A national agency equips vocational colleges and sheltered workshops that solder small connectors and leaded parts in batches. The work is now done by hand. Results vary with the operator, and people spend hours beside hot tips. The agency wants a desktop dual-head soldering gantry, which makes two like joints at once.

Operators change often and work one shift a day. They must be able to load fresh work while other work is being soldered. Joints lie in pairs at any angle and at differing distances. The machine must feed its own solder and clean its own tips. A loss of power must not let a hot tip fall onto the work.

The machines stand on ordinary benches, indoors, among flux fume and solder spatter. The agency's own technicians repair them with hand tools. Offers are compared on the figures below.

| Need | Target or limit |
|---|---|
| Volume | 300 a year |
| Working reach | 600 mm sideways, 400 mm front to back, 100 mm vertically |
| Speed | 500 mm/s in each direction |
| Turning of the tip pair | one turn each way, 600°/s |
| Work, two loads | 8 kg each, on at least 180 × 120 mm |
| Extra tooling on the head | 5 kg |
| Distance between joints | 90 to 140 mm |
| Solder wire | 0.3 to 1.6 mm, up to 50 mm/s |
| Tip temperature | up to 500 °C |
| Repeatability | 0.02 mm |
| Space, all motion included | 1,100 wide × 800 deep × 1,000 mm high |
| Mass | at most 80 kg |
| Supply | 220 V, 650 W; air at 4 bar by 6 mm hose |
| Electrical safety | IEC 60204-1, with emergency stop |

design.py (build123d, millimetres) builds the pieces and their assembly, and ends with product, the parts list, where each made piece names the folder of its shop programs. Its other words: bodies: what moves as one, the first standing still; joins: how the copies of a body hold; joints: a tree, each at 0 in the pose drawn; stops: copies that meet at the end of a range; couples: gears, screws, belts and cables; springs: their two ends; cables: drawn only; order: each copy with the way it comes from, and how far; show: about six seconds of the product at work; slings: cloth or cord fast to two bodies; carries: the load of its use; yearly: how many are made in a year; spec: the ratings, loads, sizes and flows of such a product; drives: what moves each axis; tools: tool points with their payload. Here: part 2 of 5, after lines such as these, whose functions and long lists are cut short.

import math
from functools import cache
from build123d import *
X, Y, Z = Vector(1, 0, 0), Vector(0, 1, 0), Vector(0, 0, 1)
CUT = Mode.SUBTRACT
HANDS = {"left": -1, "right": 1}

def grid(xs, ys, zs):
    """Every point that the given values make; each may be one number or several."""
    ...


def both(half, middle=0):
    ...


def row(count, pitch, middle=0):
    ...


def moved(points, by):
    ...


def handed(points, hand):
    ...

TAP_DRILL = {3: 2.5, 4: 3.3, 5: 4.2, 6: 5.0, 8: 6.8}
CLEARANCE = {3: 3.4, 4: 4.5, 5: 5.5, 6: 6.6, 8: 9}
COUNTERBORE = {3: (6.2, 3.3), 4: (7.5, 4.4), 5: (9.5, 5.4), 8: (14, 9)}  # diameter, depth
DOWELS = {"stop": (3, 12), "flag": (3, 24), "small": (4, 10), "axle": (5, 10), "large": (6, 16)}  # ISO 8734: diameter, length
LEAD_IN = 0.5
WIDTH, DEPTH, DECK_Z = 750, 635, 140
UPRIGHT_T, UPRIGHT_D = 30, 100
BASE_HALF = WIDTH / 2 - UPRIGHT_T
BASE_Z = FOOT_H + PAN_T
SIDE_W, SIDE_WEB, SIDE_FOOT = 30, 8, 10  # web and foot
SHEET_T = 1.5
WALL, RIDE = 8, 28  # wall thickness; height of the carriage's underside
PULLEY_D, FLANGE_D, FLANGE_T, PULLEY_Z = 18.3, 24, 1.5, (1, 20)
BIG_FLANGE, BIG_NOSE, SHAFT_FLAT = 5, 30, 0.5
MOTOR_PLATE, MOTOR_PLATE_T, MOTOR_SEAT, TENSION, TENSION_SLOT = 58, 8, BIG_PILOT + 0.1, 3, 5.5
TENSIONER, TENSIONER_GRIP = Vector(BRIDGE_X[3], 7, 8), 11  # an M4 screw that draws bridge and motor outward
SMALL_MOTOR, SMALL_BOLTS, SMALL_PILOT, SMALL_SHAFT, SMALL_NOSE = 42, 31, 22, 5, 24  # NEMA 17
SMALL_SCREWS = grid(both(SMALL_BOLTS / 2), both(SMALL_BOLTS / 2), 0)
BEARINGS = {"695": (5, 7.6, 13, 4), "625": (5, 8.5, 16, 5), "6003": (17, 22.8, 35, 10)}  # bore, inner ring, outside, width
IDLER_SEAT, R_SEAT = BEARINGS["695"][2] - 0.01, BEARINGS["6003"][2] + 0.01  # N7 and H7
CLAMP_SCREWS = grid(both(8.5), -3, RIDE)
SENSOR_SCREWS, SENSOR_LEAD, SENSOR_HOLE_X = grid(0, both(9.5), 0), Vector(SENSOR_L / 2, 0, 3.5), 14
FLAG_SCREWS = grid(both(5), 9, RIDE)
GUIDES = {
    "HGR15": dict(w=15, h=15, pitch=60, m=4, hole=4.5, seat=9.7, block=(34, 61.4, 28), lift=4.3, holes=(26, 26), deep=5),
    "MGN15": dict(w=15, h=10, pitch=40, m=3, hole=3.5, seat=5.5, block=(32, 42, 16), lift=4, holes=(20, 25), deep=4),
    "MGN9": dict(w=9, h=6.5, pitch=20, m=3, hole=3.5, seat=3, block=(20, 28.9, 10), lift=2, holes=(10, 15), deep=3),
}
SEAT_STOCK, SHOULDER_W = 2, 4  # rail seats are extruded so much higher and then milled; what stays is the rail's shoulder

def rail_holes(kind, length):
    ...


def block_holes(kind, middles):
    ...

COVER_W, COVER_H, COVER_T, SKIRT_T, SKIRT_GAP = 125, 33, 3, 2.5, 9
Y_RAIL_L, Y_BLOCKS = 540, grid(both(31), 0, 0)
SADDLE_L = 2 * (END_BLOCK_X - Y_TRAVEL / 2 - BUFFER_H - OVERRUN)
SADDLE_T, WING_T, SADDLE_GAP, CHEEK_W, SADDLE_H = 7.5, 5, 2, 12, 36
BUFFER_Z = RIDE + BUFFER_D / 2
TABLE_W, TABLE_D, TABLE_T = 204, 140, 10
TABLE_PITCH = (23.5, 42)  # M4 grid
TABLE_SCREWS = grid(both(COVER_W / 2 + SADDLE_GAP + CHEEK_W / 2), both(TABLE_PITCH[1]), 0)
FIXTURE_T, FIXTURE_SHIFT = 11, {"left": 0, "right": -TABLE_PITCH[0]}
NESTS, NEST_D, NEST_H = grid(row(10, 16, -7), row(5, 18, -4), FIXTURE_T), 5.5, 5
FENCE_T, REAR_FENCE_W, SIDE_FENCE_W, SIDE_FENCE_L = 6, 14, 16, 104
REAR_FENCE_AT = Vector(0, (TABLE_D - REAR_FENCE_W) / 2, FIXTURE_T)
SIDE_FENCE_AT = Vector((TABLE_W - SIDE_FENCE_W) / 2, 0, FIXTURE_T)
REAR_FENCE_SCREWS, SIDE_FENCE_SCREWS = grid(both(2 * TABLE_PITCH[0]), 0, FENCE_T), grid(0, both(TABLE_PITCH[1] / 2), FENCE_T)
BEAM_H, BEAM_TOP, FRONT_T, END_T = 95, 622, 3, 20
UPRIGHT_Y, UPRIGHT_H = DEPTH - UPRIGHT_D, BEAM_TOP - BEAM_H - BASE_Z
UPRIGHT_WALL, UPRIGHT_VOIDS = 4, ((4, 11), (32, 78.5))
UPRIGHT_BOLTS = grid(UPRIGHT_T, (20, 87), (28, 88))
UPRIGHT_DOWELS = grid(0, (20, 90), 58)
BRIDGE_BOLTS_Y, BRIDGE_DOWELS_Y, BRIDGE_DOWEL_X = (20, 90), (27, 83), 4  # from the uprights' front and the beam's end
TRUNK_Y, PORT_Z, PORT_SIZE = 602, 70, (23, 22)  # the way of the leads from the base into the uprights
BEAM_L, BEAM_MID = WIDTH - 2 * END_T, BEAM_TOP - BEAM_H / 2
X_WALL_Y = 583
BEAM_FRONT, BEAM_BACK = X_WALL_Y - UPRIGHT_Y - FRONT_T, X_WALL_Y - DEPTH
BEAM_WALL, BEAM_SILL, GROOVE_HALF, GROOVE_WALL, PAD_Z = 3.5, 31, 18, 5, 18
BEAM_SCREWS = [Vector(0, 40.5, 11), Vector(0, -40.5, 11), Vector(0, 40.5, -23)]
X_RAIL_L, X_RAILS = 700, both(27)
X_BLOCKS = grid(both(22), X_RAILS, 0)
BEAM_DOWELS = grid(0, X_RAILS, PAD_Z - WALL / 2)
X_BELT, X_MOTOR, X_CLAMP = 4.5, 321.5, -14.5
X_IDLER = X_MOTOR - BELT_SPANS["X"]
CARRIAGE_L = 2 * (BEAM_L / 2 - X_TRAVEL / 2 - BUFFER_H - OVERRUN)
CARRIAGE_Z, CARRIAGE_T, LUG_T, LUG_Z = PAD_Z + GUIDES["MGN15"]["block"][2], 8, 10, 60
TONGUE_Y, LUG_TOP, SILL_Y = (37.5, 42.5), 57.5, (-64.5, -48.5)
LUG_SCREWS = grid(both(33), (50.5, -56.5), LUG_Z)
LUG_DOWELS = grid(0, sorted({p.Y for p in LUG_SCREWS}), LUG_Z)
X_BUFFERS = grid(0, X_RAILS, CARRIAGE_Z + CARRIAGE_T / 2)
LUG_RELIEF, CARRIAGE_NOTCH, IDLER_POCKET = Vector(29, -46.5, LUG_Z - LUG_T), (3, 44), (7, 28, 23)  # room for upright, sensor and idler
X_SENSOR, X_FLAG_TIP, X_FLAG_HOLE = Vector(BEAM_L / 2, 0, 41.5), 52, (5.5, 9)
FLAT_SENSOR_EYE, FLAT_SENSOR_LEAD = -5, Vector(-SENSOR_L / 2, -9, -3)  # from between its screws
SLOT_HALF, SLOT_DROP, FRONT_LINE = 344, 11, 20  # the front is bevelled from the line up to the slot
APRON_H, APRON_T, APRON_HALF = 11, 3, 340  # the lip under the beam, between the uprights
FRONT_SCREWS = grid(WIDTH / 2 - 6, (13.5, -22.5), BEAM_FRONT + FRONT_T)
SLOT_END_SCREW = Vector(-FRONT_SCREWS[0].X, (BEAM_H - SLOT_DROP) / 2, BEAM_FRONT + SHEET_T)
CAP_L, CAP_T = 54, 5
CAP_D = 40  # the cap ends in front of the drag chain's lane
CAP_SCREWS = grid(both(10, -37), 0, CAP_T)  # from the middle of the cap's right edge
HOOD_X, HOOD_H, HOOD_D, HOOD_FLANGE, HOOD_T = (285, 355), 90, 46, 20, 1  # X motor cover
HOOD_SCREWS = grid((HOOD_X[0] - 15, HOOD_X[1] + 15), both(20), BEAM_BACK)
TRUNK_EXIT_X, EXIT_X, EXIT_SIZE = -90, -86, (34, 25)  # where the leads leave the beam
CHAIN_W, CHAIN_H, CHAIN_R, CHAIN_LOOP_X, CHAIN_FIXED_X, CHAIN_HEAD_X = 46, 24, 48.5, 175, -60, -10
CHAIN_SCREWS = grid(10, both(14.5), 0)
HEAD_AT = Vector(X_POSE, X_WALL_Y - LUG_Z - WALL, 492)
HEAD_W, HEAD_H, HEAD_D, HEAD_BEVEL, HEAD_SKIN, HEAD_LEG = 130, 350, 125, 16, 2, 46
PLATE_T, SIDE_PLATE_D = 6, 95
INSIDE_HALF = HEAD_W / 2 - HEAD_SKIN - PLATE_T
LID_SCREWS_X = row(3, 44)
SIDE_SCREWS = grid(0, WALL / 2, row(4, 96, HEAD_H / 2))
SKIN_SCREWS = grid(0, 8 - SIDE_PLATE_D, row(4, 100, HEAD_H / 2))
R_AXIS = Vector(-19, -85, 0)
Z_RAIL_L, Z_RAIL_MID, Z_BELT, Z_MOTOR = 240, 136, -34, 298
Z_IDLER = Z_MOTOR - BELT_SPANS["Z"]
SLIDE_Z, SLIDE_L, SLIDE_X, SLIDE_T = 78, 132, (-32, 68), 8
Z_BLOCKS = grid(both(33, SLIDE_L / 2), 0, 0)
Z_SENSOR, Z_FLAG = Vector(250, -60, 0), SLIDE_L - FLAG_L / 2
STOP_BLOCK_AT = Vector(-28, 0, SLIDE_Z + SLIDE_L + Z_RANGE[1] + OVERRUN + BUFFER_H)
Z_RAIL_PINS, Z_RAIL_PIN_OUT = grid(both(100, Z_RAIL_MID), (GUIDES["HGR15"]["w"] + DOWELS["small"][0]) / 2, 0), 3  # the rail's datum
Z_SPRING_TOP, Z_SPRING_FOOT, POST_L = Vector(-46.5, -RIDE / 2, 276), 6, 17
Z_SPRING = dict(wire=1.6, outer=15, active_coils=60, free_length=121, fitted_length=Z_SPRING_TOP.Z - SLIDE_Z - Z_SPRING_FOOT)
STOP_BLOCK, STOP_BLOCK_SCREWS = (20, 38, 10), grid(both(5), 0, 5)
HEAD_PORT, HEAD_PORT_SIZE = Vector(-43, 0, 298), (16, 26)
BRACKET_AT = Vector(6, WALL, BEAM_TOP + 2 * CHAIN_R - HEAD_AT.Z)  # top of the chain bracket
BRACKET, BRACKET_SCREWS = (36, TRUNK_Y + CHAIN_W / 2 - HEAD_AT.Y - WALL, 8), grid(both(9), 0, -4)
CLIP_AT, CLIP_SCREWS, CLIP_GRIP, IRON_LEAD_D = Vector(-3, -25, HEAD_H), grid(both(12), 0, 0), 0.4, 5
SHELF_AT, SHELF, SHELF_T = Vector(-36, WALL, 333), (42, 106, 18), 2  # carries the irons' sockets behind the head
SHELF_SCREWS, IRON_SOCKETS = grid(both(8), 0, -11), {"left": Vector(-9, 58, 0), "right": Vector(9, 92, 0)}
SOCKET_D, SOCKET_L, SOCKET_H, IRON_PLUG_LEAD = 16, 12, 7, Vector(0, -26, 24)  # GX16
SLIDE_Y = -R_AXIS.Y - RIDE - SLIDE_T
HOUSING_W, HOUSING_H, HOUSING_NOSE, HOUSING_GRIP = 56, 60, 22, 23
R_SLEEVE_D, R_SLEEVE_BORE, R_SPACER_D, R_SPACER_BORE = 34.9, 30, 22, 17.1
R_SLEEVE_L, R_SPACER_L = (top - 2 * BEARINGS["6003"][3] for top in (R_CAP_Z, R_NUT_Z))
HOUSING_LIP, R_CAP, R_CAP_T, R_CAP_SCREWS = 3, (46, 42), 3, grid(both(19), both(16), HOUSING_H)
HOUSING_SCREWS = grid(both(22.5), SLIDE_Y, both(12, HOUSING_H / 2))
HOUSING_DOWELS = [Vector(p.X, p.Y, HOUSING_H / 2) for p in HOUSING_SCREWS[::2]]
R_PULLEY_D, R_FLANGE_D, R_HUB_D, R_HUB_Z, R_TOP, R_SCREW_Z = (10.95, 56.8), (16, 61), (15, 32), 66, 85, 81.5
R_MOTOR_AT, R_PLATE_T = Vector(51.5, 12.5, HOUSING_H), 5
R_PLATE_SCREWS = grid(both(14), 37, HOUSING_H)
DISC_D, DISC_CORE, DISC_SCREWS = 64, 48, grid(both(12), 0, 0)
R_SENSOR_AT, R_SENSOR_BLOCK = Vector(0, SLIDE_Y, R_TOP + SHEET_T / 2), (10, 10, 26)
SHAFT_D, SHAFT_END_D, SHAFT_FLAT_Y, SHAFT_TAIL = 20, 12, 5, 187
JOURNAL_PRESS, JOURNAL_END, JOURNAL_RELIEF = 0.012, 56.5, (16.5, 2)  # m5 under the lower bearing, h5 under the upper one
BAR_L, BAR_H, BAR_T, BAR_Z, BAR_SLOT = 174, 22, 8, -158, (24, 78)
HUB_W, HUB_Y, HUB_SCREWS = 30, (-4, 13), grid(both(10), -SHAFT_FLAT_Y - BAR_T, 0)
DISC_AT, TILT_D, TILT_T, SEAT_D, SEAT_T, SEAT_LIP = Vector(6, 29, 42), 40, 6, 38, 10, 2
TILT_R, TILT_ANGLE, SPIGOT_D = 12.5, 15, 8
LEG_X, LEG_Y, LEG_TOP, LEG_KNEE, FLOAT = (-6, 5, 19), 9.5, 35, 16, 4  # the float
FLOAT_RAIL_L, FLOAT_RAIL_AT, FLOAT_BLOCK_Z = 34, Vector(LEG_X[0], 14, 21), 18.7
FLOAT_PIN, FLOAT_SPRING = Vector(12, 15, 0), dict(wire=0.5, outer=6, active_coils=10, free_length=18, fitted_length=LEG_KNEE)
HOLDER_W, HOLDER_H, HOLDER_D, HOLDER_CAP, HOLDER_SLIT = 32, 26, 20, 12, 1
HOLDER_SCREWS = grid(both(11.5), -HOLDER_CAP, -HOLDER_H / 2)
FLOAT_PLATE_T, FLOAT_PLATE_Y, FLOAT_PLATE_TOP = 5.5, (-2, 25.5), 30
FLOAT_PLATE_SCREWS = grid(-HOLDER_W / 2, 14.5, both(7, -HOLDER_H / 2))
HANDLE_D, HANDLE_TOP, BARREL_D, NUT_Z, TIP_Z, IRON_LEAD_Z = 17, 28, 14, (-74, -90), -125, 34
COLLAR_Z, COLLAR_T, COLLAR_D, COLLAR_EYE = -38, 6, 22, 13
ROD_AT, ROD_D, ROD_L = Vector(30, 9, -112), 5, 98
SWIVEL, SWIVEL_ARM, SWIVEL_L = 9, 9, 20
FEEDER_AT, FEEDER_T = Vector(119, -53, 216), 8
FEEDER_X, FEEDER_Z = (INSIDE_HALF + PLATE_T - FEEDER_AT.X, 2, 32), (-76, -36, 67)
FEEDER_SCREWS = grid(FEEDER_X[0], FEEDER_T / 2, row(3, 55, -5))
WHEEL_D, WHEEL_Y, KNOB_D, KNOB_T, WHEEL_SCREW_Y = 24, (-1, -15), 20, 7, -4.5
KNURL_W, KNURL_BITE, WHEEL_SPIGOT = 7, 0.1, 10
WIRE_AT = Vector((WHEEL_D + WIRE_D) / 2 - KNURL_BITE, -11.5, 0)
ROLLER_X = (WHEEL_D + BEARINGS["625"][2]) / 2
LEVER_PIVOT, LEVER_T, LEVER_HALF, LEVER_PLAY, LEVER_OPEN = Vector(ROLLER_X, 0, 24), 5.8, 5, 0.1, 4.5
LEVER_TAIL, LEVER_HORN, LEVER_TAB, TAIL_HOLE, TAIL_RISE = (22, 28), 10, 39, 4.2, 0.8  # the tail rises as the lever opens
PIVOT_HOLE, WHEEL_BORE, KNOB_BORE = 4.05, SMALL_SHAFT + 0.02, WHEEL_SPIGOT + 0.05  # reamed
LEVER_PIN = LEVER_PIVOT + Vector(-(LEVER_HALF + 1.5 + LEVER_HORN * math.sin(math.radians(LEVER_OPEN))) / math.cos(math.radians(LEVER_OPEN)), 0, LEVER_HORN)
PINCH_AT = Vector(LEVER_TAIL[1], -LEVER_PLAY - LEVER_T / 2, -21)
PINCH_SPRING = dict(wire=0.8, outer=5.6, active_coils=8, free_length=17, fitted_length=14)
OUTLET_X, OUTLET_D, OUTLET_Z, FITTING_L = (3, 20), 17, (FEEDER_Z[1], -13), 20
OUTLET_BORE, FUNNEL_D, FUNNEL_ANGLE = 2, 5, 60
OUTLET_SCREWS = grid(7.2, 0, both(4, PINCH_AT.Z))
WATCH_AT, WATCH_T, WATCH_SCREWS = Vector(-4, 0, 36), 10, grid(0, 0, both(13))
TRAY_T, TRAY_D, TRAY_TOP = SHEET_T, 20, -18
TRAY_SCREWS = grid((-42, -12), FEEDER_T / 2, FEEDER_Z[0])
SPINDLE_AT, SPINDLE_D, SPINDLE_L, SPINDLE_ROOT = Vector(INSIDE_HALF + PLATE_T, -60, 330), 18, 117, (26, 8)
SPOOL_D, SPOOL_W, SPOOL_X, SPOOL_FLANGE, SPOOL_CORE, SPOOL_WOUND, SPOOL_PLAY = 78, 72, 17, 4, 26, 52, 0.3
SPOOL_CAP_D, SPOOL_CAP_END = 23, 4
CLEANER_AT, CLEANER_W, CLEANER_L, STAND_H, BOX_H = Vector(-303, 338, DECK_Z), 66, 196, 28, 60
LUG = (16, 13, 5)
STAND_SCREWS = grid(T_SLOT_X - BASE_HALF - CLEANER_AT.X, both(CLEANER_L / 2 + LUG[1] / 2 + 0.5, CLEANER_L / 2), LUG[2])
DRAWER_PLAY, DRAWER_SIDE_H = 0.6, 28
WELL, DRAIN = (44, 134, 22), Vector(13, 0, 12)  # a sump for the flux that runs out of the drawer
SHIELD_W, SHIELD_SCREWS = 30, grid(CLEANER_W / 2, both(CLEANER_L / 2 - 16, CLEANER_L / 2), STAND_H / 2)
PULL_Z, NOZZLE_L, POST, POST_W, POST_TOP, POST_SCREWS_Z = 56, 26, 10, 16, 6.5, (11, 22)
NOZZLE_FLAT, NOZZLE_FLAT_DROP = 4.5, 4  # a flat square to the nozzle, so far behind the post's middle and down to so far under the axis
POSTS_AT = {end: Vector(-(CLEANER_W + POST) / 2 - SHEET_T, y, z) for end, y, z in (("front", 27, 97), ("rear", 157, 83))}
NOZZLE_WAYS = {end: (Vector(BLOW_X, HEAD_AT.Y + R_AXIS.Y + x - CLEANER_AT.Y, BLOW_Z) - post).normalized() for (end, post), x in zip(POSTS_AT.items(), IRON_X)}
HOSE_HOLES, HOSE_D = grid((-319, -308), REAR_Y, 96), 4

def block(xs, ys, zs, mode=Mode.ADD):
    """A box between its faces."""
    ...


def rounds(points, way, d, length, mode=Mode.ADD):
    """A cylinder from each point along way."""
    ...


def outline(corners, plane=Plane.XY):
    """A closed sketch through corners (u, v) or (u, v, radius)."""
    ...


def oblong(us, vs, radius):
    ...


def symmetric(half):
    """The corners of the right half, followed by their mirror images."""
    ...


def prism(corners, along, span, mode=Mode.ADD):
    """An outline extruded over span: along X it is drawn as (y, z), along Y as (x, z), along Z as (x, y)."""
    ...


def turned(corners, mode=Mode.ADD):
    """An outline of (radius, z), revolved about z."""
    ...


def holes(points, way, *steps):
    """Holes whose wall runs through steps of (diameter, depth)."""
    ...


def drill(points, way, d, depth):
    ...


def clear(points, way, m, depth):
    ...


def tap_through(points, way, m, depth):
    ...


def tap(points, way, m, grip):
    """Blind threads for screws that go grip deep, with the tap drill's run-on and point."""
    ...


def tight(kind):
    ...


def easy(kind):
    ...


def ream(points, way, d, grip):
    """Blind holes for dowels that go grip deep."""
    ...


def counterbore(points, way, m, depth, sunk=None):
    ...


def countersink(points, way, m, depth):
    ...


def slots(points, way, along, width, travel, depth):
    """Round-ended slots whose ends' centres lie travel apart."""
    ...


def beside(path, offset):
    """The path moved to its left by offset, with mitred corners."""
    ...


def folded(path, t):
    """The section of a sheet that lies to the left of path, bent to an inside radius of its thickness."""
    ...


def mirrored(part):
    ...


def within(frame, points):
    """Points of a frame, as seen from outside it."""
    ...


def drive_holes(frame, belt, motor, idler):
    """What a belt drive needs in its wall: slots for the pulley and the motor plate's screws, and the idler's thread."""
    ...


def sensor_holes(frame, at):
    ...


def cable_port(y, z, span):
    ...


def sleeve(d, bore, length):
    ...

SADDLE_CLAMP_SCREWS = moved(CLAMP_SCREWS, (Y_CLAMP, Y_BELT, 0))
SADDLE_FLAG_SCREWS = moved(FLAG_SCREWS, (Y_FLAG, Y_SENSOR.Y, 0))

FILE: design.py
def make_y_saddle():
    """Its wings pass under the cover's skirts and rise to the table.."""
    inner, floor, top = COVER_W / 2 + SADDLE_GAP, COVER_W / 2 - SKIRT_T - 8, RIDE + SADDLE_H
    with BuildPart() as saddle:
        prism(symmetric([(inner + CHEEK_W, RIDE), (inner + CHEEK_W, top), (inner, top), (inner, RIDE + WING_T), (floor, RIDE + WING_T),
                         (floor, RIDE + SADDLE_T)]), X, both(SADDLE_L / 2))
        clear(moved(block_holes("HGR15", Y_BLOCKS), Z * RIDE), Z, 4, SADDLE_T)
        clear(SADDLE_CLAMP_SCREWS, Z, 3, SADDLE_T)
        tap_through(SADDLE_FLAG_SCREWS, Z, 3, SADDLE_T)
        tap([(p.Y, p.X, top) for p in TABLE_SCREWS], -Z, 5, 10)
    return saddle.part


def make_table():
    with BuildPart() as table:
        prism(oblong(both(TABLE_W / 2), both(TABLE_D / 2), 2), Z, (0, TABLE_T))
        tap_through(grid(row(9, TABLE_PITCH[0]), row(4, TABLE_PITCH[1]), 0), Z, 4, TABLE_T)
        countersink(moved(TABLE_SCREWS, Z * TABLE_T), -Z, 5, TABLE_T)
    return table.part


FIXTURE_SCREWS = moved(REAR_FENCE_SCREWS, REAR_FENCE_AT) + moved(SIDE_FENCE_SCREWS, SIDE_FENCE_AT)


def make_fixture():
    with BuildPart() as fixture:
        prism(oblong(both(TABLE_W / 2), both(TABLE_D / 2), 2), Z, (0, FIXTURE_T))
        drill(NESTS, -Z, NEST_D, NEST_H)
        clear(FIXTURE_SCREWS, -Z, 4, FIXTURE_T + FENCE_T)
    return fixture.part


def make_rear_fence():
    with BuildPart() as fence:
        prism(oblong(both(TABLE_W / 2), both(REAR_FENCE_W / 2), 2), Z, (0, FENCE_T))
        countersink(REAR_FENCE_SCREWS, -Z, 4, FENCE_T)
    return fence.part


def make_side_fence():
    end = TABLE_D / 2 - REAR_FENCE_W - 0.3
    with BuildPart() as fence:
        prism(oblong(both(SIDE_FENCE_W / 2), (end - SIDE_FENCE_L, end), 2), Z, (0, FENCE_T))
        countersink(SIDE_FENCE_SCREWS, -Z, 4, FENCE_T)
    return fence.part


# ================================================================ bridge
UPRIGHT_AT = Vector(BASE_HALF, UPRIGHT_Y, BASE_Z)
BRIDGE_BOLTS = grid(UPRIGHT_T - END_T / 2, BRIDGE_BOLTS_Y, UPRIGHT_H)
BRIDGE_DOWELS = grid(UPRIGHT_T - END_T + BRIDGE_DOWEL_X, BRIDGE_DOWELS_Y, UPRIGHT_H)
DOWEL_GRIP = DOWELS["small"][1] / 2


def upright_section():
    """Its outline and its two hollows, as (x, y)."""
    return oblong((0, UPRIGHT_T), (0, UPRIGHT_D), 1.5), [oblong((UPRIGHT_WALL, UPRIGHT_T - UPRIGHT_WALL), span, 1) for span in UPRIGHT_VOIDS]


@cache
def make_upright_right():
    shape, hollows = upright_section()
    with BuildPart() as upright:
        prism(shape, Z, (0, UPRIGHT_H))
        for hollow in hollows:
            prism(hollow, Z, (0, UPRIGHT_H), CUT)
        counterbore(UPRIGHT_BOLTS, -X, 8, UPRIGHT_T)
        cable_port(TRUNK_Y - UPRIGHT_Y, PORT_Z - BASE_Z, (0, UPRIGHT_WALL + 1))
        tap(BRIDGE_BOLTS, -Z, 8, 14)
        ream(UPRIGHT_DOWELS, X, easy("large"), DOWELS["large"][1] - SIDE_WEB)
        ream(BRIDGE_DOWELS, -Z, tight("small"), DOWEL_GRIP)
    return upright.part


def make_upright_left():
    return mirrored(make_upright_right())


def beam_section():
    """Its outline and its hollow as extruded, as (y, z): rail pads and a belt groove in front, a cable duct behind. The inside is."""
    pad = PAD_Z + SEAT_STOCK
    top, inner, back, wall = BEAM_H / 2, BEAM_H / 2 - BEAM_WALL, BEAM_BACK + BEAM_WALL, GROOVE_HALF + GROOVE_WALL
    front, rear, boss = BEAM_SCREWS[0].Z - 6, BEAM_SCREWS[2].Z, BEAM_SCREWS[0].Y - 5.5
    shape = [(top, BEAM_BACK, 1.5), (top, BEAM_FRONT, 0.5), (inner, BEAM_FRONT, 0.5), (inner, pad, 1), (GROOVE_HALF, pad, 0.5), (GROOVE_HALF, 0, 0.5),
             (-GROOVE_HALF, 0, 0.5), (-GROOVE_HALF, pad, 0.5), (-inner, pad, 1), (-inner, BEAM_SILL, 0.5), (-top - APRON_H, BEAM_SILL, 0.5),
             (-top - APRON_H, BEAM_SILL - APRON_T, 0.5), (-top, BEAM_SILL - APRON_T, 0.5), (-top, BEAM_BACK, 1.5)]
    behind_pad = [(inner, front, 1), (boss, front, 1), (boss, PAD_Z - WALL, 1), (wall, PAD_Z - WALL, 1), (wall, -WALL, 2)]
    hollow = [(inner, back, 2), (inner, rear - 6, 1), (boss, rear - 6, 2), (boss, rear + 6, 2), (inner, rear + 6, 1), *symmetric(behind_pad), (-inner, back, 2)]
    return shape, [hollow]


X_RAIL_HOLES = grid(rail_holes("MGN15", X_RAIL_L), X_RAILS, PAD_Z)
TRUNK_Z = X_WALL_Y - TRUNK_Y


def make_beam():
    shape, (hollow,) = beam_section()
    top = BEAM_H / 2
    with BuildPart() as beam:
        prism(shape, X, both(BEAM_L / 2))
        prism(hollow, X, both(BEAM_L / 2), CUT)
        block(both(BEAM_L / 2), both(X_RAILS[1] + GUIDES["MGN15"]["w"] / 2), (PAD_Z, PAD_Z + SEAT_STOCK), CUT)
        tap_through(X_RAIL_HOLES, -Z, 3, WALL)
        drive_holes(Plane.XY, X_BELT, X_MOTOR, X_IDLER)
        prism(oblong((X_MOTOR - MOTOR_PLATE / 2 - 2, WIDTH / 2), (-39, X_BELT + MOTOR_PLATE / 2 + 1), 4.5), Z, (BEAM_BACK, BEAM_BACK + BEAM_WALL), CUT)
        tap_through(HOOD_SCREWS[:2], Z, 3, BEAM_WALL)
        prism(oblong(both(EXIT_SIZE[0] / 2, EXIT_X), both(EXIT_SIZE[1] / 2, TRUNK_Z), 4.5), Y, (top, top - 13), CUT)
        tap_through([(CHAIN_FIXED_X + p.X, top, TRUNK_Z + p.Y) for p in CHAIN_SCREWS], -Y, 3, BEAM_WALL)
        tap_through([(WIDTH / 2 + p.X, top, X_WALL_Y - UPRIGHT_Y - CAP_D / 2 - p.Y) for p in CAP_SCREWS], -Y, 3, BEAM_WALL)
        for hand in HANDS.values():
            prism(oblong((hand * APRON_HALF, hand * WIDTH / 2), (-top, -top - 2 * APRON_H), 4.5), Z, (PAD_Z, BEAM_SILL), CUT)
            tap(moved(BEAM_SCREWS, X * hand * BEAM_L / 2), -hand * X, 5, 10.5)
            ream(moved(BEAM_DOWELS, X * hand * BEAM_L / 2), -hand * X, tight("small"), DOWEL_GRIP)
    return beam.part


END_BOLTS = grid(END_T / 2, BEAM_H / 2, [X_WALL_Y - UPRIGHT_Y - y for y in BRIDGE_BOLTS_Y])
END_DOWELS = grid(BRIDGE_DOWEL_X, -BEAM_H / 2, [X_WALL_Y - UPRIGHT_Y - y for y in BRIDGE_DOWELS_Y])
X_SENSOR_SCREWS = moved(SENSOR_SCREWS, (0, X_SENSOR.Y, X_SENSOR.Z))
X_FLAG_AT, X_TENSIONER = Vector(0, X_SENSOR.Y, X_SENSOR.Z + FLAT_SENSOR_EYE), Vector(END_T, X_BELT + TENSIONER.Y, TENSIONER.Z)
SENSOR_GROOVE_AT, SENSOR_GROOVE = Vector(0, X_SENSOR.Y + FLAT_SENSOR_LEAD.Y, 8), (9, 42, 4)  # width, between its ends' centres, depth


@cache
def beam_end():
    """Joins the beam to the right upright."""
    with BuildPart() as end:
        prism(oblong(both(BEAM_H / 2), (BEAM_BACK, BEAM_FRONT), 1), X, (0, END_T))
        prism([(-BEAM_H / 2, TRUNK_Z - 12.5), (2, TRUNK_Z - 12.5, 5.5), (2, TRUNK_Z + 12.5, 5.5), (-BEAM_H / 2, TRUNK_Z + 12.5)], X, (0, END_T - 5), CUT)
        counterbore(moved(BEAM_SCREWS, X * END_T), -X, 5, END_T)
        counterbore(END_BOLTS, -Y, 8, BEAM_H)
        tap(X_BUFFERS, X, 3, 6)
        ream(BEAM_DOWELS, X, easy("small"), DOWEL_GRIP)
        ream(END_DOWELS, Y, easy("small"), DOWEL_GRIP)
        tap(moved(FRONT_SCREWS, (-BEAM_L / 2, 0, -FRONT_T)), -Z, 3, 5)
    return end.part


def make_beam_end_left():
    with BuildPart() as end:
        add(mirrored(beam_end()))
        deep, wide, high = IDLER_POCKET
        prism(oblong(both(wide / 2, X_BELT), both(high / 2, sum(PULLEY_Z) / 2), 3.5), X, (0, -deep), CUT)
        tap([SLOT_END_SCREW + Vector(BEAM_L / 2, 0, -SHEET_T)], -Z, 3, 4.5)
    return end.part


def make_beam_end_right():
    with BuildPart() as end:
        add(beam_end())
        tap(X_SENSOR_SCREWS, X, 3, 5)
        drill([X_FLAG_AT], X, *X_FLAG_HOLE)
        slots([SENSOR_GROOVE_AT], X, Z, *SENSOR_GROOVE)
        counterbore([X_TENSIONER], -X, 4, END_T)
        tap(moved(HOOD_SCREWS[2:], -X * BEAM_L / 2), Z, 3, 4)
    return end.part


def front_section():
    top, face = BEAM_H / 2, FRONT_T
    return [(-top, 0), (top, 0), (top, SHEET_T, 0.5), (top - SLOT_DROP, SHEET_T), (top - FRONT_LINE, face), (-top, face, 0.5)]


def make_beam_front():
    """Its notch runs out at the left, so that it draws out to the right from behind the head."""
    top = BEAM_H / 2
    with BuildPart() as front:
        prism(front_section(), X, both(WIDTH / 2))
        prism([(-WIDTH / 2, top), (-WIDTH / 2, top - SLOT_DROP), (SLOT_HALF, top - SLOT_DROP, 3.5), (SLOT_HALF, top)], Z, (0, FRONT_T), CUT)
        for hand in HANDS.values():
            clear(handed(moved(FRONT_SCREWS, -Z * BEAM_FRONT), hand), -Z, 3, FRONT_T)
    return front.part


def make_slot_end():
    """Closes the notch at the left. Its seam is."""
    with BuildPart() as end:
        prism(oblong((-WIDTH / 2, -SLOT_HALF), (BEAM_H / 2 - SLOT_DROP + 0.3, BEAM_H / 2), 0.5), Z, (0, SHEET_T))
        clear([SLOT_END_SCREW - Z * BEAM_FRONT], -Z, 3, SHEET_T)
    return end.part


def make_beam_cap():
    with BuildPart() as cap:
        prism(oblong((-CAP_L, 0), both(CAP_D / 2), 3), Z, (0, CAP_T))
        countersink(CAP_SCREWS, -Z, 3, CAP_T)
    return cap.part


def make_x_motor_cover():
    (left, right), t = HOOD_X, HOOD_T
    with BuildPart() as cover:
        prism(folded([(left - HOOD_FLANGE, -t), (left, -t), (left, -HOOD_D), (right, -HOOD_D), (right, -t), (right + HOOD_FLANGE, -t)], t), Y,
              both(HOOD_H / 2 - 2.5 * t))
        prism(folded([(-HOOD_H / 2, -t), (-HOOD_H / 2, -HOOD_D), (HOOD_H / 2, -HOOD_D), (HOOD_H / 2, -t)], t), X, (left + 2.5 * t, right - 2.5 * t))
        clear(moved(HOOD_SCREWS, -Z * BEAM_BACK), -Z, 3, t)
    return cover.part


CARRIAGE_SCREWS = moved(block_holes("MGN15", X_BLOCKS), Z * (CARRIAGE_Z + CARRIAGE_T))
CARRIAGE_CLAMP_SCREWS = moved(CLAMP_SCREWS, (X_CLAMP, X_BELT, CARRIAGE_Z + CARRIAGE_T - RIDE))
CARRIAGE_CLAMP_SUNK = 3.5


def make_x_carriage():
    """Runs behind the beam's front."""
    back, face, (under, over) = CARRIAGE_Z, CARRIAGE_Z + CARRIAGE_T, TONGUE_Y
    with BuildPart() as carriage:
        prism([(SILL_Y[0], back), (-10, back), (-10, RIDE), (10, RIDE), (10, back), (over, back), (over, LUG_Z - LUG_T), (LUG_TOP, LUG_Z - LUG_T),
               (LUG_TOP, LUG_Z),
               (under, LUG_Z), (under, face), (SILL_Y[1], face), (SILL_Y[1], LUG_Z), (SILL_Y[0], LUG_Z)], X, both(CARRIAGE_L / 2))
        high = [p for p in CARRIAGE_SCREWS if p.Y > under]
        counterbore([p for p in CARRIAGE_SCREWS if p.Y < under], -Z, 3, CARRIAGE_T)
        first, *middle, last = sorted(moved(high, -Z * COUNTERBORE[3][1]), key=lambda p: p.X)
        drill(middle, Z, 8.5, LUG_Z - first.Z)
        slots([first - X * 5, last + X * 5], Z, X, 8.5, 10, LUG_Z - first.Z)  # these also keep the tongue clear of the slot's ends
        clear(high, -Z, 3, CARRIAGE_T)
        counterbore(CARRIAGE_CLAMP_SCREWS, -Z, 3, face - RIDE, CARRIAGE_CLAMP_SUNK)
        for hand in HANDS.values():
            prism(oblong((hand * LUG_RELIEF.X, hand * CARRIAGE_L), (LUG_RELIEF.Y, -BEAM_H), 4.5), Z, (back, LUG_RELIEF.Z), CUT)
        tap_through(LUG_SCREWS, -Z, 5, LUG_T)
        ream(LUG_DOWELS, -Z, tight("small"), DOWEL_GRIP)
        floor = CARRIAGE_L / 2 - CARRIAGE_NOTCH[0]
        prism(oblong((floor, CARRIAGE_L), both(CARRIAGE_NOTCH[1] / 2), 8.5), Z, (RIDE, face), CUT)
        ream([X_FLAG_AT + X * floor], -X, tight("flag"), floor + DOWELS["flag"][1] - X_FLAG_TIP)
    return carriage.part


# ================================================================ head
Z_DRIVE = Plane((R_AXIS.X, 0, 0), Z, -Y)
BACK_LUG_SCREWS, BACK_LUG_DOWELS = ([Vector(p.X, 0, BEAM_MID + p.Y - HEAD_AT.Z) for p in points] for points in (LUG_SCREWS, LUG_DOWELS))
Z_TENSIONER = Z_DRIVE.from_local_coords((HEAD_H, Z_BELT + TENSIONER.Y, TENSIONER.Z))
UPPER_POST, LOWER_POST = Vector(Z_SPRING_TOP.X, 0, Z_SPRING_TOP.Z), Vector(Z_SPRING_TOP.X - R_AXIS.X, SLIDE_Y + SLIDE_T, Z_SPRING_FOOT)
Z_RAIL_HOLES = grid([Z_RAIL_MID + u for u in rail_holes("HGR15", Z_RAIL_L)], 0, 0)


def make_z_back_plate():
    with BuildPart() as plate:
        block(both(INSIDE_HALF), (0, WALL), (PLATE_T, HEAD_H - PLATE_T))
        clear(BACK_LUG_SCREWS, Y, 5, WALL)
        drill(BACK_LUG_DOWELS, Y, easy("small"), WALL)
        drill(within(Z_DRIVE, Z_RAIL_PINS), Y, tight("small"), WALL)
        tap_through([UPPER_POST, *moved(SHELF_SCREWS, SHELF_AT - Y * WALL)], Y, 4, WALL)
        tap_through(within(Z_DRIVE, Z_RAIL_HOLES), Y, 4, WALL)
        drive_holes(Z_DRIVE, Z_BELT, Z_MOTOR, Z_IDLER)
        sensor_holes(Z_DRIVE, Z_SENSOR)
        clear(moved(STOP_BLOCK_SCREWS, STOP_BLOCK_AT), Y, 3, WALL)
        clear(moved(BRACKET_SCREWS, BRACKET_AT), -Y, 4, WALL)
        slots([HEAD_PORT], Y, Z, HEAD_PORT_SIZE[0], HEAD_PORT_SIZE[1] - HEAD_PORT_SIZE[0], WALL)
        tap(grid(LID_SCREWS_X, WALL / 2, PLATE_T), Z, 4, 6)
        tap(grid(LID_SCREWS_X, WALL / 2, HEAD_H - PLATE_T), -Z, 4, 6)
        for hand in HANDS.values():
            tap(moved(SIDE_SCREWS, X * hand * INSIDE_HALF), -hand * X, 4, 6)
    return plate.part


SIDE_FEEDER_SCREWS = [Vector(0, p.Y, p.Z) for p in moved(FEEDER_SCREWS, FEEDER_AT)]


def make_z_side_plate():
    """Carries a feeder and a spindle.."""
    with BuildPart() as plate:
        block(both(PLATE_T / 2), (-SIDE_PLATE_D, WALL), (PLATE_T, HEAD_H - PLATE_T))
        face = X * PLATE_T / 2
        clear(moved(SIDE_SCREWS + SIDE_FEEDER_SCREWS, face), -X, 4, PLATE_T)
        tap_through(moved(SKIN_SCREWS, face), -X, 3, PLATE_T)
        clear([(face.X, SPINDLE_AT.Y, SPINDLE_AT.Z)], -X, 6, PLATE_T)
    return plate.part


def skin_path():
    half, leg = HEAD_W / 2, HEAD_LEG - HEAD_D
    return [(-half, leg), (-half, HEAD_BEVEL - HEAD_D), (HEAD_BEVEL - half, -HEAD_D), (half - HEAD_BEVEL, -HEAD_D), (half, HEAD_BEVEL - HEAD_D), (half, leg)]


def make_z_cover():
    with BuildPart() as cover:
        prism(folded(skin_path(), HEAD_SKIN), Z, (0, HEAD_H))
        for hand in HANDS.values():
            clear(moved(SKIN_SCREWS, X * hand * HEAD_W / 2), -hand * X, 3, HEAD_SKIN)
    return cover.part


def lid():
    inside = beside(skin_path(), HEAD_SKIN + 0.3)
    prism([(inside[0][0], WALL, 1), *[(*p, 3) for p in inside[1:-1]], (inside[-1][0], WALL, 1)], Z, (0, PLATE_T))


def make_z_top_plate():
    with BuildPart() as plate:
        lid()
        clear(grid(LID_SCREWS_X, WALL / 2, 0), Z, 4, PLATE_T)
        tap_through(moved(CLIP_SCREWS, CLIP_AT - Z * HEAD_H), Z, 3, PLATE_T)
        clear([Z_TENSIONER - Z * HEAD_H], Z, 4, PLATE_T)
    return plate.part


LOW_BUFFER = Vector(R_AXIS.X, -BUFFER_Z, PLATE_T)


def make_z_bottom_plate():
    with BuildPart() as plate:
        lid()
        clear(grid(LID_SCREWS_X, WALL / 2, 0), Z, 4, PLATE_T)
        drill([R_AXIS], Z, SHAFT_D + 4, PLATE_T)
        tap_through([LOW_BUFFER], -Z, 3, PLATE_T)
    return plate.part


def make_z_stop_block():
    w, d, h = STOP_BLOCK
    with BuildPart() as stop:
        prism(oblong(both(w / 2), (-d, 0), 1), Z, (0, h))
        tap_through([(0, -BUFFER_Z, 0)], Z, 3, h)
        tap(STOP_BLOCK_SCREWS, -Y, 3, 8)
    return stop.part


BRACKET_CHAIN_SCREWS = moved(CHAIN_SCREWS, (CHAIN_HEAD_X - BRACKET_AT.X, TRUNK_Y - HEAD_AT.Y - WALL, 0))


def make_chain_bracket():
    w, d, t = BRACKET
    with BuildPart() as bracket:
        prism(oblong(both(w / 2), (0, d), 1), Z, (0, -t))
        tap_through(BRACKET_CHAIN_SCREWS, -Z, 3, t)
        tap(BRACKET_SCREWS, Y, 4, 8)
    return bracket.part


def make_socket_shelf():
    w, d, h = SHELF
    with BuildPart() as shelf:
        prism(folded([(d, 0), (0, 0), (0, -h)], SHELF_T), X, both(w / 2))
        clear(SHELF_SCREWS, Y, 4, SHELF_T)
        drill(IRON_SOCKETS.values(), -Z, SOCKET_D + 0.2, SHELF_T)
    return shelf.part


SLIDE_DRIVE = Plane((0, -R_AXIS.Y, 0), Z, -Y)
SLIDE_BLOCK_SCREWS = within(SLIDE_DRIVE, moved(block_holes("HGR15", Z_BLOCKS), Z * (RIDE + SLIDE_T)))
SLIDE_CLAMP_SCREWS = within(SLIDE_DRIVE, moved(CLAMP_SCREWS, (SLIDE_L / 2, Z_BELT, SLIDE_T)))
SLIDE_FLAG_SCREWS = within(SLIDE_DRIVE, moved(FLAG_SCREWS, (Z_FLAG, Z_SENSOR.Y, 0)))
R_SENSOR_SCREWS = [Vector(0, 0, p.Y) for p in SENSOR_SCREWS]


def make_z_slide():
    with BuildPart() as slide:
        prism(oblong(SLIDE_X, (0, SLIDE_L), 3), Y, (SLIDE_Y, SLIDE_Y + SLIDE_T))
        counterbore(SLIDE_BLOCK_SCREWS, Y, 4, SLIDE_T)
        counterbore(SLIDE_CLAMP_SCREWS, Y, 3, SLIDE_T)
        tap_through(SLIDE_FLAG_SCREWS, -Y, 3, SLIDE_T)
        tap_through(HOUSING_SCREWS, Y, 4, SLIDE_T)
        drill(HOUSING_DOWELS, Y, tight("small"), SLIDE_T)
        tap_through([LOWER_POST], -Y, 4, SLIDE_T)
        tap_through(moved(R_SENSOR_SCREWS, R_SENSOR_AT), Y, 3, SLIDE_T)
    return slide.part


def make_r_housing():
    """One bore for two 6003 bearings and the sleeve between them."""
    with BuildPart() as housing:
        prism(oblong(both(HOUSING_W / 2), (-HOUSING_NOSE, SLIDE_Y), 1), Z, (-HOUSING_LIP, HOUSING_H))
        holes([(0, 0, HOUSING_H)], -Z, (R_SEAT + 2 * LEAD_IN, 0), (R_SEAT, LEAD_IN), (R_SEAT, HOUSING_H), (R_SLEEVE_BORE, HOUSING_H),
              (R_SLEEVE_BORE, HOUSING_H + HOUSING_LIP))
        length = SLIDE_Y + HOUSING_NOSE
        counterbore(moved(HOUSING_SCREWS, -Y * length), Y, 4, length, length - HOUSING_GRIP)
        ream(HOUSING_DOWELS, -Y, easy("small"), DOWEL_GRIP)
        tap(R_PLATE_SCREWS, -Z, 4, 7)
        tap(R_CAP_SCREWS, -Z, 3, 5)
    return housing.part

def make_r_cap():
    """Clamps the outer rings and the sleeve on the housing's lip."""
    with BuildPart() as cap:
        prism(oblong(both(R_CAP[0] / 2), both(R_CAP[1] / 2), 3), Z, (0, R_CAP_T))
        drill([(0, 0, 0)], Z, R_SLEEVE_BORE, R_CAP_T)
        clear(moved(R_CAP_SCREWS, -Z * HOUSING_H), Z, 3, R_CAP_T)
    return cap.part


def make_r_sleeve():
    return sleeve(R_SLEEVE_D, R_SLEEVE_BORE, R_SLEEVE_L)


def make_r_spacer():
    """Between the inner rings, and shorter than its sleeve: the locknut, drawn tight, preloads the bearings back to back.."""
    return sleeve(R_SPACER_D, R_SPACER_BORE, R_SPACER_L)


def make_r_motor_plate():
    """Slides on its two slots to tension the belt.."""
    at, half = R_MOTOR_AT, SMALL_MOTOR / 2
    with BuildPart() as plate:
        prism([(-22, 29, 3), (at.X - half - 4, 29, 5), (at.X - half - 4, at.Y - half, 3), (at.X + half, at.Y - half, 3), (at.X + half, SLIDE_Y - 3, 3),
               (-22, SLIDE_Y - 3, 3)], Z, (0, R_PLATE_T))
        drill([(at.X, at.Y, 0)], Z, SMALL_PILOT + 0.3, R_PLATE_T)
        countersink(moved(SMALL_SCREWS, (at.X, at.Y, R_PLATE_T)), -Z, 3, R_PLATE_T)
        slots(moved(R_PLATE_SCREWS, -Z * HOUSING_H), Z, X, CLEARANCE[4], TENSION, R_PLATE_T)
    return plate.part


R_THREAD = (BEARINGS["6003"][0], 1, HOUSING_H - 2, R_HUB_Z)  # M17 x 1, from, to


def make_r_shaft(stock=0):
    """Stock is what the lathe leaves a side on the journal for grinding."""
    journal, wide, end, shoulder = BEARINGS["6003"][0] / 2, BEARINGS["6003"][3], SHAFT_END_D / 2, BAR_Z + BAR_H / 2
    relief_d, relief_l = JOURNAL_RELIEF
    seat, seat_end = (journal + stock, JOURNAL_END - 1) if stock else (journal + JOURNAL_PRESS / 2, wide)
    ground = [(seat, relief_l), (seat, seat_end), (journal, seat_end + 1)]
    with BuildPart() as shaft:
        turned([(0, -SHAFT_TAIL), (end - LEAD_IN, -SHAFT_TAIL), (end, LEAD_IN - SHAFT_TAIL), (end, shoulder), (SHAFT_D / 2 - LEAD_IN, shoulder),
                (SHAFT_D / 2, shoulder + LEAD_IN),
                (SHAFT_D / 2, 0), (relief_d / 2, 0), (relief_d / 2, relief_l), *ground, (journal, R_HUB_Z - 0.8), (journal - 0.8, R_HUB_Z), (end, R_HUB_Z),
                (end, R_TOP - 1), (end - LEAD_IN, R_TOP - 0.5), (0, R_TOP - 0.5)])
        block(both(end), (-SHAFT_FLAT_Y, -end), (-SHAFT_TAIL, shoulder), CUT)
        block(both(end), (SHAFT_FLAT - end, -end), (R_HUB_Z, R_TOP), CUT)
    return shaft.part


def make_home_disc():
    """A half moon: its edge is R's home, and light or dark tells the controller which way that lies.."""
    with BuildPart() as disc:
        with BuildSketch():
            Circle(DISC_D / 2)
            split(bisect_by=Plane.YZ)
            Circle(DISC_CORE / 2)
        extrude(amount=SHEET_T)
        clear(DISC_SCREWS, Z, 3, SHEET_T)
    return disc.part


def make_r_sensor_block():
    w, d, h = R_SENSOR_BLOCK
    with BuildPart() as packer:
        prism(oblong(both(w / 2), both(h / 2), 1), Y, (0, -d))
        clear(R_SENSOR_SCREWS, -Y, 3, d)
    return packer.part


# ================================================================ crossbar and iron brackets
def make_crossbar():
    face = -SHAFT_FLAT_Y - BAR_T
    with BuildPart() as bar:
        prism(oblong(both(BAR_L / 2), both(BAR_H / 2), 1), Y, (face, -SHAFT_FLAT_Y))
        slots(grid(both(sum(BAR_SLOT) / 2), face, 0), Y, X, CLEARANCE[4], BAR_SLOT[1] - BAR_SLOT[0], BAR_T)
        clear(HUB_SCREWS, Y, 4, BAR_T)
    return bar.part


def make_crossbar_hub():
    """Draws the crossbar onto the shaft's flat.."""
    with BuildPart() as hub:
        prism(oblong(both(HUB_W / 2), HUB_Y, 1), Z, both(BAR_H / 2))
        slots([(0, -SHAFT_END_D / 2, -BAR_H / 2)], Z, Y, SHAFT_END_D, SHAFT_END_D, BAR_H)
        tap_through([(p.X, HUB_Y[0], 0) for p in HUB_SCREWS], Y, 4, HUB_Y[1] - HUB_Y[0])
    return hub.part


TILT_SCREWS = grid(both(TILT_R), 0, 0)


def make_bracket_seat():
    """Slides along the crossbar; the tilt plate turns on its spigot."""
    with BuildPart() as seat:
        rounds([(0, 0, 0)], Y, SEAT_D, SEAT_T + SEAT_LIP)
        rounds([(0, 0, 0)], -Y, SPIGOT_D - 0.05, TILT_T - 1)
        block(both(SEAT_D), (SEAT_T, SEAT_T + SEAT_LIP), both(BAR_H / 2 + 0.1), CUT)
        tap_through(TILT_SCREWS, Y, 4, SEAT_T)
        tap([(0, SEAT_T, 0)], -Y, 4, 8)
    return seat.part


FLOAT_DRIVE = Plane(FLOAT_RAIL_AT, Z, -X)
FLOAT_RAIL_HOLES = within(FLOAT_DRIVE, grid(rail_holes("MGN9", FLOAT_RAIL_L), 0, 0))
FLOAT_BLOCK_SCREWS = within(FLOAT_DRIVE, block_holes("MGN9", [Vector(FLOAT_BLOCK_Z - FLOAT_RAIL_AT.Z, 0, GUIDES["MGN9"]["block"][2])]))


def make_tilt_plate():
    """A disc with two arc slots, and a leg for the float's rail, spring and pin."""
    left, knee, right = LEG_X
    with BuildPart() as plate:
        leg = [(left, FLOAT), (knee, FLOAT), (knee, LEG_KNEE, 3.5), (right, LEG_KNEE), (right, LEG_TOP), (left, LEG_TOP)]
        with BuildSketch(Plane.XZ.offset(-DISC_AT.Y)) as back:
            add(outline(leg))
            with Locations((DISC_AT.X, DISC_AT.Z)):
                Circle(TILT_D / 2)
            fillet([v for v in back.vertices() if LEG_KNEE + 1 < v.Y < LEG_TOP], 3.5)
        extrude(back.sketch, TILT_T, Y)
        prism(leg, Y, (LEG_Y, DISC_AT.Y))
        with BuildSketch(Plane(DISC_AT, X, -Y)) as arcs:
            for middle in (0, 180):
                with BuildLine(mode=Mode.PRIVATE):
                    path = CenterArc((0, 0), TILT_R, middle - TILT_ANGLE, 2 * TILT_ANGLE)
                SlotArc(path, CLEARANCE[4])
        extrude(arcs.sketch, TILT_T, Y, mode=CUT)
        drill([DISC_AT], Y, SPIGOT_D, TILT_T)
        drill([FLOAT_PIN + Z * LEG_TOP], -Z, 4.3, LEG_TOP - LEG_KNEE)
        tap(FLOAT_RAIL_HOLES, X, 3, 5)
    return plate.part


def make_float_plate():
    face = -HOLDER_W / 2
    with BuildPart() as plate:
        prism(oblong(FLOAT_PLATE_Y, (-HOLDER_H, FLOAT_PLATE_TOP), 1), X, (face, face - FLOAT_PLATE_T))
        clear(FLOAT_BLOCK_SCREWS, -X, 3, FLOAT_PLATE_T)
        counterbore(moved(FLOAT_PLATE_SCREWS, -X * FLOAT_PLATE_T), X, 3, FLOAT_PLATE_T)
    return plate.part


def make_iron_holder():
    with BuildPart() as holder:
        prism(oblong(both(HOLDER_W / 2), (HOLDER_SLIT / 2, HOLDER_D), 0.5), Z, (0, -HOLDER_H))
        drill([(0, 0, 0)], -Z, HANDLE_D, HOLDER_H)
        tap([(p.X, HOLDER_SLIT / 2, p.Z) for p in HOLDER_SCREWS], Y, 3, 6.8)
        tap(FLOAT_PLATE_SCREWS, X, 3, 5.8)
        tap([FLOAT_PIN], -Z, 3, 6)
    return holder.part


def make_iron_cap():
    with BuildPart() as cap:
        prism(oblong(both(HOLDER_W / 2), (-HOLDER_CAP, -HOLDER_SLIT / 2), 0.5), Z, (0, -HOLDER_H))
        drill([(0, 0, 0)], -Z, HANDLE_D, HOLDER_H)
        counterbore(HOLDER_SCREWS, Y, 3, HOLDER_CAP)
    return cap.part


def coil(spring):
    return sleeve(spring["outer"], spring["outer"] - 2 * spring["wire"], spring["fitted_length"])


def make_float_spring():
    return coil(FLOAT_SPRING)


def make_z_spring():
    return coil(Z_SPRING)


def make_pinch_spring():
    return coil(PINCH_SPRING)


COLLAR_REACH = math.hypot(ROD_AT.X, ROD_AT.Y)


def make_guide_collar():
    """On the iron's barrel; its eye, along x, holds the guide rod."""
    with BuildPart() as collar:
        with BuildSketch() as shape:
            Circle(COLLAR_D / 2)
            with Locations((COLLAR_REACH / 2, 0)):
                SlotCenterToCenter(COLLAR_REACH, COLLAR_EYE)
            fillet([v for v in shape.vertices() if 0 < v.X < COLLAR_D / 2 and abs(v.Y) > 1], 4.5)
        extrude(amount=COLLAR_T)
        drill([(0, 0, 0)], Z, BARREL_D + 0.1, COLLAR_T)
        drill([(COLLAR_REACH, 0, 0)], Z, ROD_D + 0.1, COLLAR_T)
        tap_through([(0, 0, COLLAR_T / 2)], -X, 3, COLLAR_D / 2)
        tap_through([(COLLAR_REACH, 0, COLLAR_T / 2)], X, 3, COLLAR_EYE / 2)
    return collar.part


def make_guide_rod():
    with BuildPart() as rod:
        turned([(0, 0), (ROD_D / 2 - 0.3, 0), (ROD_D / 2, 0.3), (ROD_D / 2, ROD_L - 0.3), (ROD_D / 2 - 0.3, ROD_L), (0, ROD_L)])
    return rod.part


def make_swivel_block():
    """Two of these, screwed side to side, aim the needle: one on the rod, one on the needle."""
    half = SWIVEL / 2
    with BuildPart() as swivel:
        block((-half, SWIVEL_L - half), both(half), both(half))
        clear([(0, -half, 0)], Y, 3, SWIVEL)
        drill([(SWIVEL_ARM, 0, -half)], Z, ROD_D + 0.1, SWIVEL)
        tap_through([(SWIVEL_ARM, 0, 0)], X, 3, SWIVEL_L - half - SWIVEL_ARM)
    return swivel.part


# ================================================================ feeders and spindles
@cache
def make_feeder_plate_right():
    (inner, step, outer), (foot, low, top) = FEEDER_X, FEEDER_Z
    with BuildPart() as plate:
        prism([(inner, foot), (step, foot), (step, low, 4.5), (outer, low, 2), (outer, top, 2), (inner, top)], Y, (0, FEEDER_T))
        drill([(0, 0, 0)], Y, SMALL_PILOT + 0.2, FEEDER_T)
        countersink([(p.X, 0, p.Y) for p in SMALL_SCREWS], Y, 3, FEEDER_T)
        tap_through([LEVER_PIVOT, *OUTLET_SCREWS], Y, 3, FEEDER_T)
        tap_through(moved(WATCH_SCREWS, WATCH_AT), Y, 5, FEEDER_T)
        drill([WATCH_AT], Y, 5.5, FEEDER_T)
        drill([LEVER_PIN], Y, tight("stop"), FEEDER_T)
        tap(FEEDER_SCREWS, X, 4, 6)
        tap(TRAY_SCREWS, Z, 3, 5)
    return plate.part


def make_feeder_plate_left():
    return mirrored(make_feeder_plate_right())


WHEEL_L = WHEEL_Y[0] - WHEEL_Y[1]
KNURL = both(KNURL_W / 2, WHEEL_Y[0] - WIRE_AT.Y)
WHEEL_SCREW = Vector(0, 0, WHEEL_Y[0] - WHEEL_SCREW_Y)


def make_feed_wheel():
    """The sprung roller presses the wire into its hardened knurl; its spigot carries the knob."""
    r, bore, spigot, end = WHEEL_D / 2, WHEEL_BORE / 2, WHEEL_SPIGOT / 2, WHEEL_L + KNOB_T
    with BuildPart() as wheel:
        turned([(bore, 0), (r - 0.3, 0), (r, 0.3), (r, WHEEL_L - 0.3), (r - 0.3, WHEEL_L), (spigot + 0.4, WHEEL_L), (spigot, WHEEL_L + 0.4),
                (spigot, end - 0.3), (spigot - 0.3, end), (bore, end)])
        tap_through([WHEEL_SCREW], -Y, 3, r)
    return wheel.part


def make_feed_knob():
    """Threads the wire by hand."""
    r, bore = KNOB_D / 2, KNOB_BORE / 2
    with BuildPart() as knob:
        turned([(bore + LEAD_IN, 0), (r, 0), (r, KNOB_T - 1), (r - 1, KNOB_T), (bore, KNOB_T), (bore, LEAD_IN)])
        tap_through([(0, 0, KNOB_T / 2 - 0.3)], -Y, 3, r)
    return knob.part


def make_pinch_lever():
    """Origin on its pivot, in its middle plane; it serves both hands. A thumb on its tab frees the wire with about 30 N."""
    drop, (inner, outer) = LEVER_PIVOT.Z, [x - ROLLER_X for x in LEVER_TAIL]
    tail = PINCH_AT.Z - drop
    with BuildPart() as lever:
        prism([(-LEVER_HALF, LEVER_TAB, 1), (-LEVER_HALF, -drop - 5, 2), (inner, -drop - 10, 4.5), (inner, tail - 6, 1), (outer, tail - 6, 1),
               (outer, 2 - drop, 4.5),
               (LEVER_HALF, 8 - drop, 4.5), (LEVER_HALF, LEVER_TAB, 3)], Y, both(LEVER_T / 2))
        drill([(0, -LEVER_T / 2, 0)], Y, PIVOT_HOLE, LEVER_T)
        tap_through([(0, -LEVER_T / 2, -drop)], Y, 5, LEVER_T)
        drill([(outer, 0, tail - TAIL_RISE / 2)], -X, TAIL_HOLE, outer - inner)
    return lever.part


@cache
def make_feeder_outlet_right():
    with BuildPart() as outlet:
        prism(oblong(OUTLET_X, OUTLET_Z, 1), Y, (0, -OUTLET_D))
        counterbore(moved(OUTLET_SCREWS, -Y * OUTLET_D), Y, 3, OUTLET_D)
        tap([WIRE_AT + Z * OUTLET_Z[0]], Z, 5, 3.5)
        funnel = (FUNNEL_D - OUTLET_BORE) / 2 / math.tan(math.radians(FUNNEL_ANGLE / 2))
        holes([WIRE_AT + Z * OUTLET_Z[1]], -Z, (FUNNEL_D, 0), (OUTLET_BORE, funnel), (OUTLET_BORE, OUTLET_Z[1] - OUTLET_Z[0]))
        tap([(OUTLET_X[1], PINCH_AT.Y, PINCH_AT.Z)], -X, 3, 8)
    return outlet.part


def make_feeder_outlet_left():
    return mirrored(make_feeder_outlet_right())


TRAY_MID, TRAY_HALF = (FEEDER_X[0] + FEEDER_X[1]) / 2, (FEEDER_X[1] - FEEDER_X[0]) / 2 - 0.3


def make_flux_tray():
    """Open at the top; the feeder plate is its back."""
    t, foot = TRAY_T, FEEDER_Z[0] - TRAY_T
    with BuildPart() as tray:
        prism(folded([(-TRAY_HALF, -0.3), (-TRAY_HALF, -TRAY_D), (TRAY_HALF, -TRAY_D), (TRAY_HALF, -0.3)], t), Z, (foot + 2.5 * t, TRAY_TOP))
        prism(folded([(-TRAY_D, TRAY_TOP), (-TRAY_D, foot), (FEEDER_T + 1, foot)], t), X, both(TRAY_HALF - 2.5 * t))
        clear(moved(TRAY_SCREWS, -X * TRAY_MID), -Z, 3, t)
    return tray.part


def make_spindle():
    r, (root, long), groove = SPINDLE_D / 2, SPINDLE_ROOT, SPINDLE_L - 17
    with BuildPart() as spindle:
        turned([(0, 0), (root / 2 - LEAD_IN, 0), (root / 2, LEAD_IN), (root / 2, long), (r, long), (r, groove), (r - 1, groove), (r - 1, groove + 3),
                (r, groove + 3),
                (r, SPINDLE_L - 1), (r - 1, SPINDLE_L), (0, SPINDLE_L)])
        tap([(0, 0, 0)], Z, 6, 10)
        tap([(0, 0, SPINDLE_L)], -Z, 5, 8)
    return spindle.part


def make_spool_spacer():
    return sleeve(SPINDLE_ROOT[0], SPINDLE_D + 0.2, SPOOL_X - SPINDLE_ROOT[1] - SPOOL_PLAY)


SPOOL_CAP_X = SPOOL_X + SPOOL_W + SPOOL_PLAY


def make_spool_cap():
    r, bore, deep, hole = SPOOL_CAP_D / 2, SPINDLE_D / 2 + 0.1, SPINDLE_L - SPOOL_CAP_X, CLEARANCE[5] / 2
    with BuildPart() as cap:
        turned([(bore, 0), (r, 0), (r, deep + SPOOL_CAP_END - 1), (r - 1, deep + SPOOL_CAP_END), (hole, deep + SPOOL_CAP_END), (hole, deep), (bore, deep)])
    return cap.part


# ================================================================ tip cleaner
WALL_SCREWS = grid(-CLEANER_W / 2, [post.Y for post in POSTS_AT.values()], POST_SCREWS_Z)


def make_cleaner_stand():
    half, (lug_w, lug_l, lug_h) = CLEANER_W / 2, LUG
    with BuildPart() as stand:
        prism([(-half, -lug_l, 2), (lug_w - half, -lug_l, 2), (lug_w - half, 0, 6.5), (half, 0, 1), (half, CLEANER_L, 1), (lug_w - half, CLEANER_L, 6.5),
               (lug_w - half, CLEANER_L + lug_l, 2), (-half, CLEANER_L + lug_l, 2)], Z, (0, STAND_H))
        for span in ((-lug_l, 0), (CLEANER_L, CLEANER_L + lug_l)):
            block(both(half), span, (lug_h, STAND_H), CUT)
        prism(oblong(both(WELL[0] / 2), both(WELL[1] / 2, CLEANER_L / 2), 8.5), Z, (STAND_H, STAND_H - WELL[2]), CUT)
        clear(STAND_SCREWS, -Z, 4, lug_h)
        tap(SHIELD_SCREWS, -X, 3, 6.5)
        tap(WALL_SCREWS, X, 3, 4.5)
        tap([DRAIN], Y, 5, 8)
        drill([DRAIN], Y, TAP_DRILL[5], (CLEANER_L - WELL[1]) / 2 + 5)
    return stand.part


DRAWER_L = CLEANER_L + SHEET_T


def make_cleaner_drawer():
    """Draws out by its knob, to be emptied."""
    t, half, top = SHEET_T, CLEANER_W / 2 - DRAWER_PLAY, STAND_H + BOX_H
    with BuildPart() as drawer:
        prism(folded([(0, top), (0, STAND_H), (DRAWER_L, STAND_H), (DRAWER_L, top)], t), X, both(half - 2.5 * t))
        prism(folded([(-half, STAND_H + DRAWER_SIDE_H), (-half, STAND_H), (half, STAND_H), (half, STAND_H + DRAWER_SIDE_H)], t), Y,
              (2.5 * t, DRAWER_L - 2.5 * t))
        block(both(half), (0, t), (STAND_H + 2.5 * t, top))
        block((-half, 0), (DRAWER_L - t, DRAWER_L), (STAND_H + DRAWER_SIDE_H, top), CUT)
        clear([(0, 0, PULL_Z)], Y, 3, t)
    return drawer.part


def make_cleaner_wall():
    """Guides the drawer; its rear leg is the stop."""
    outer, rear = -CLEANER_W / 2 - SHEET_T, DRAWER_L + SHEET_T
    with BuildPart() as wall:
        prism(folded([(CLEANER_W / 2, rear), (outer, rear), (outer, 0)], SHEET_T), Z, (LUG[2] + 1, STAND_H + DRAWER_SIDE_H))
        clear(WALL_SCREWS, -X, 3, SHEET_T)
    return wall.part


def make_cleaner_shield():
    outer, top = CLEANER_W / 2 + SHEET_T, STAND_H + BOX_H + SHEET_T + 1
    with BuildPart() as shield:
        prism(folded([(outer, 4), (outer, top), (outer - SHIELD_W, top)], SHEET_T), Y, (0, CLEANER_L))
        clear(SHIELD_SCREWS, X, 3, SHEET_T)
    return shield.part


def make_cleaner_knob():
    with BuildPart() as knob:
        turned([(0, 0), (5, 0), (5, 9), (3.5, 11), (0, 11)])
        tap([(0, 0, 0)], Z, 3, 4.5)
    return knob.part


def nozzle_plane(end):
    """In its post: x along the nozzle, z as near upright as it can be."""
    way = NOZZLE_WAYS[end]
    return Plane((0, 0, 0), way, Z - way * way.Z)


def nozzle_post(end):
    """Origin on the nozzle's axis; a set screw from above holds it. The drill for the nozzle starts on a flat across the corner."""
    high, way = POSTS_AT[end].Z, NOZZLE_WAYS[end]
    with BuildPart() as post:
        block(both(POST / 2), both(POST_W / 2), (LUG[2] + 1 - high, POST_TOP))
        with Locations(nozzle_plane(end)):
            block((-POST_W, -NOZZLE_FLAT), both(POST_W), (-NOZZLE_FLAT_DROP, POST_W), CUT)
        drill([way * POST_W], -way, HOSE_D + 0.1, 2 * POST_W)
        clear(grid(POST / 2, 0, [z - high for z in POST_SCREWS_Z]), -X, 3, POST)
        tap_through([(0, 0, 0)], Z, 3, POST_TOP)
    return post.part


def make_front_nozzle_post():
    return nozzle_post("front")


def make_rear_nozzle_post():
    return nozzle_post("rear")


# ================================================================ standard parts
ORIGIN = [(0, 0, 0)]
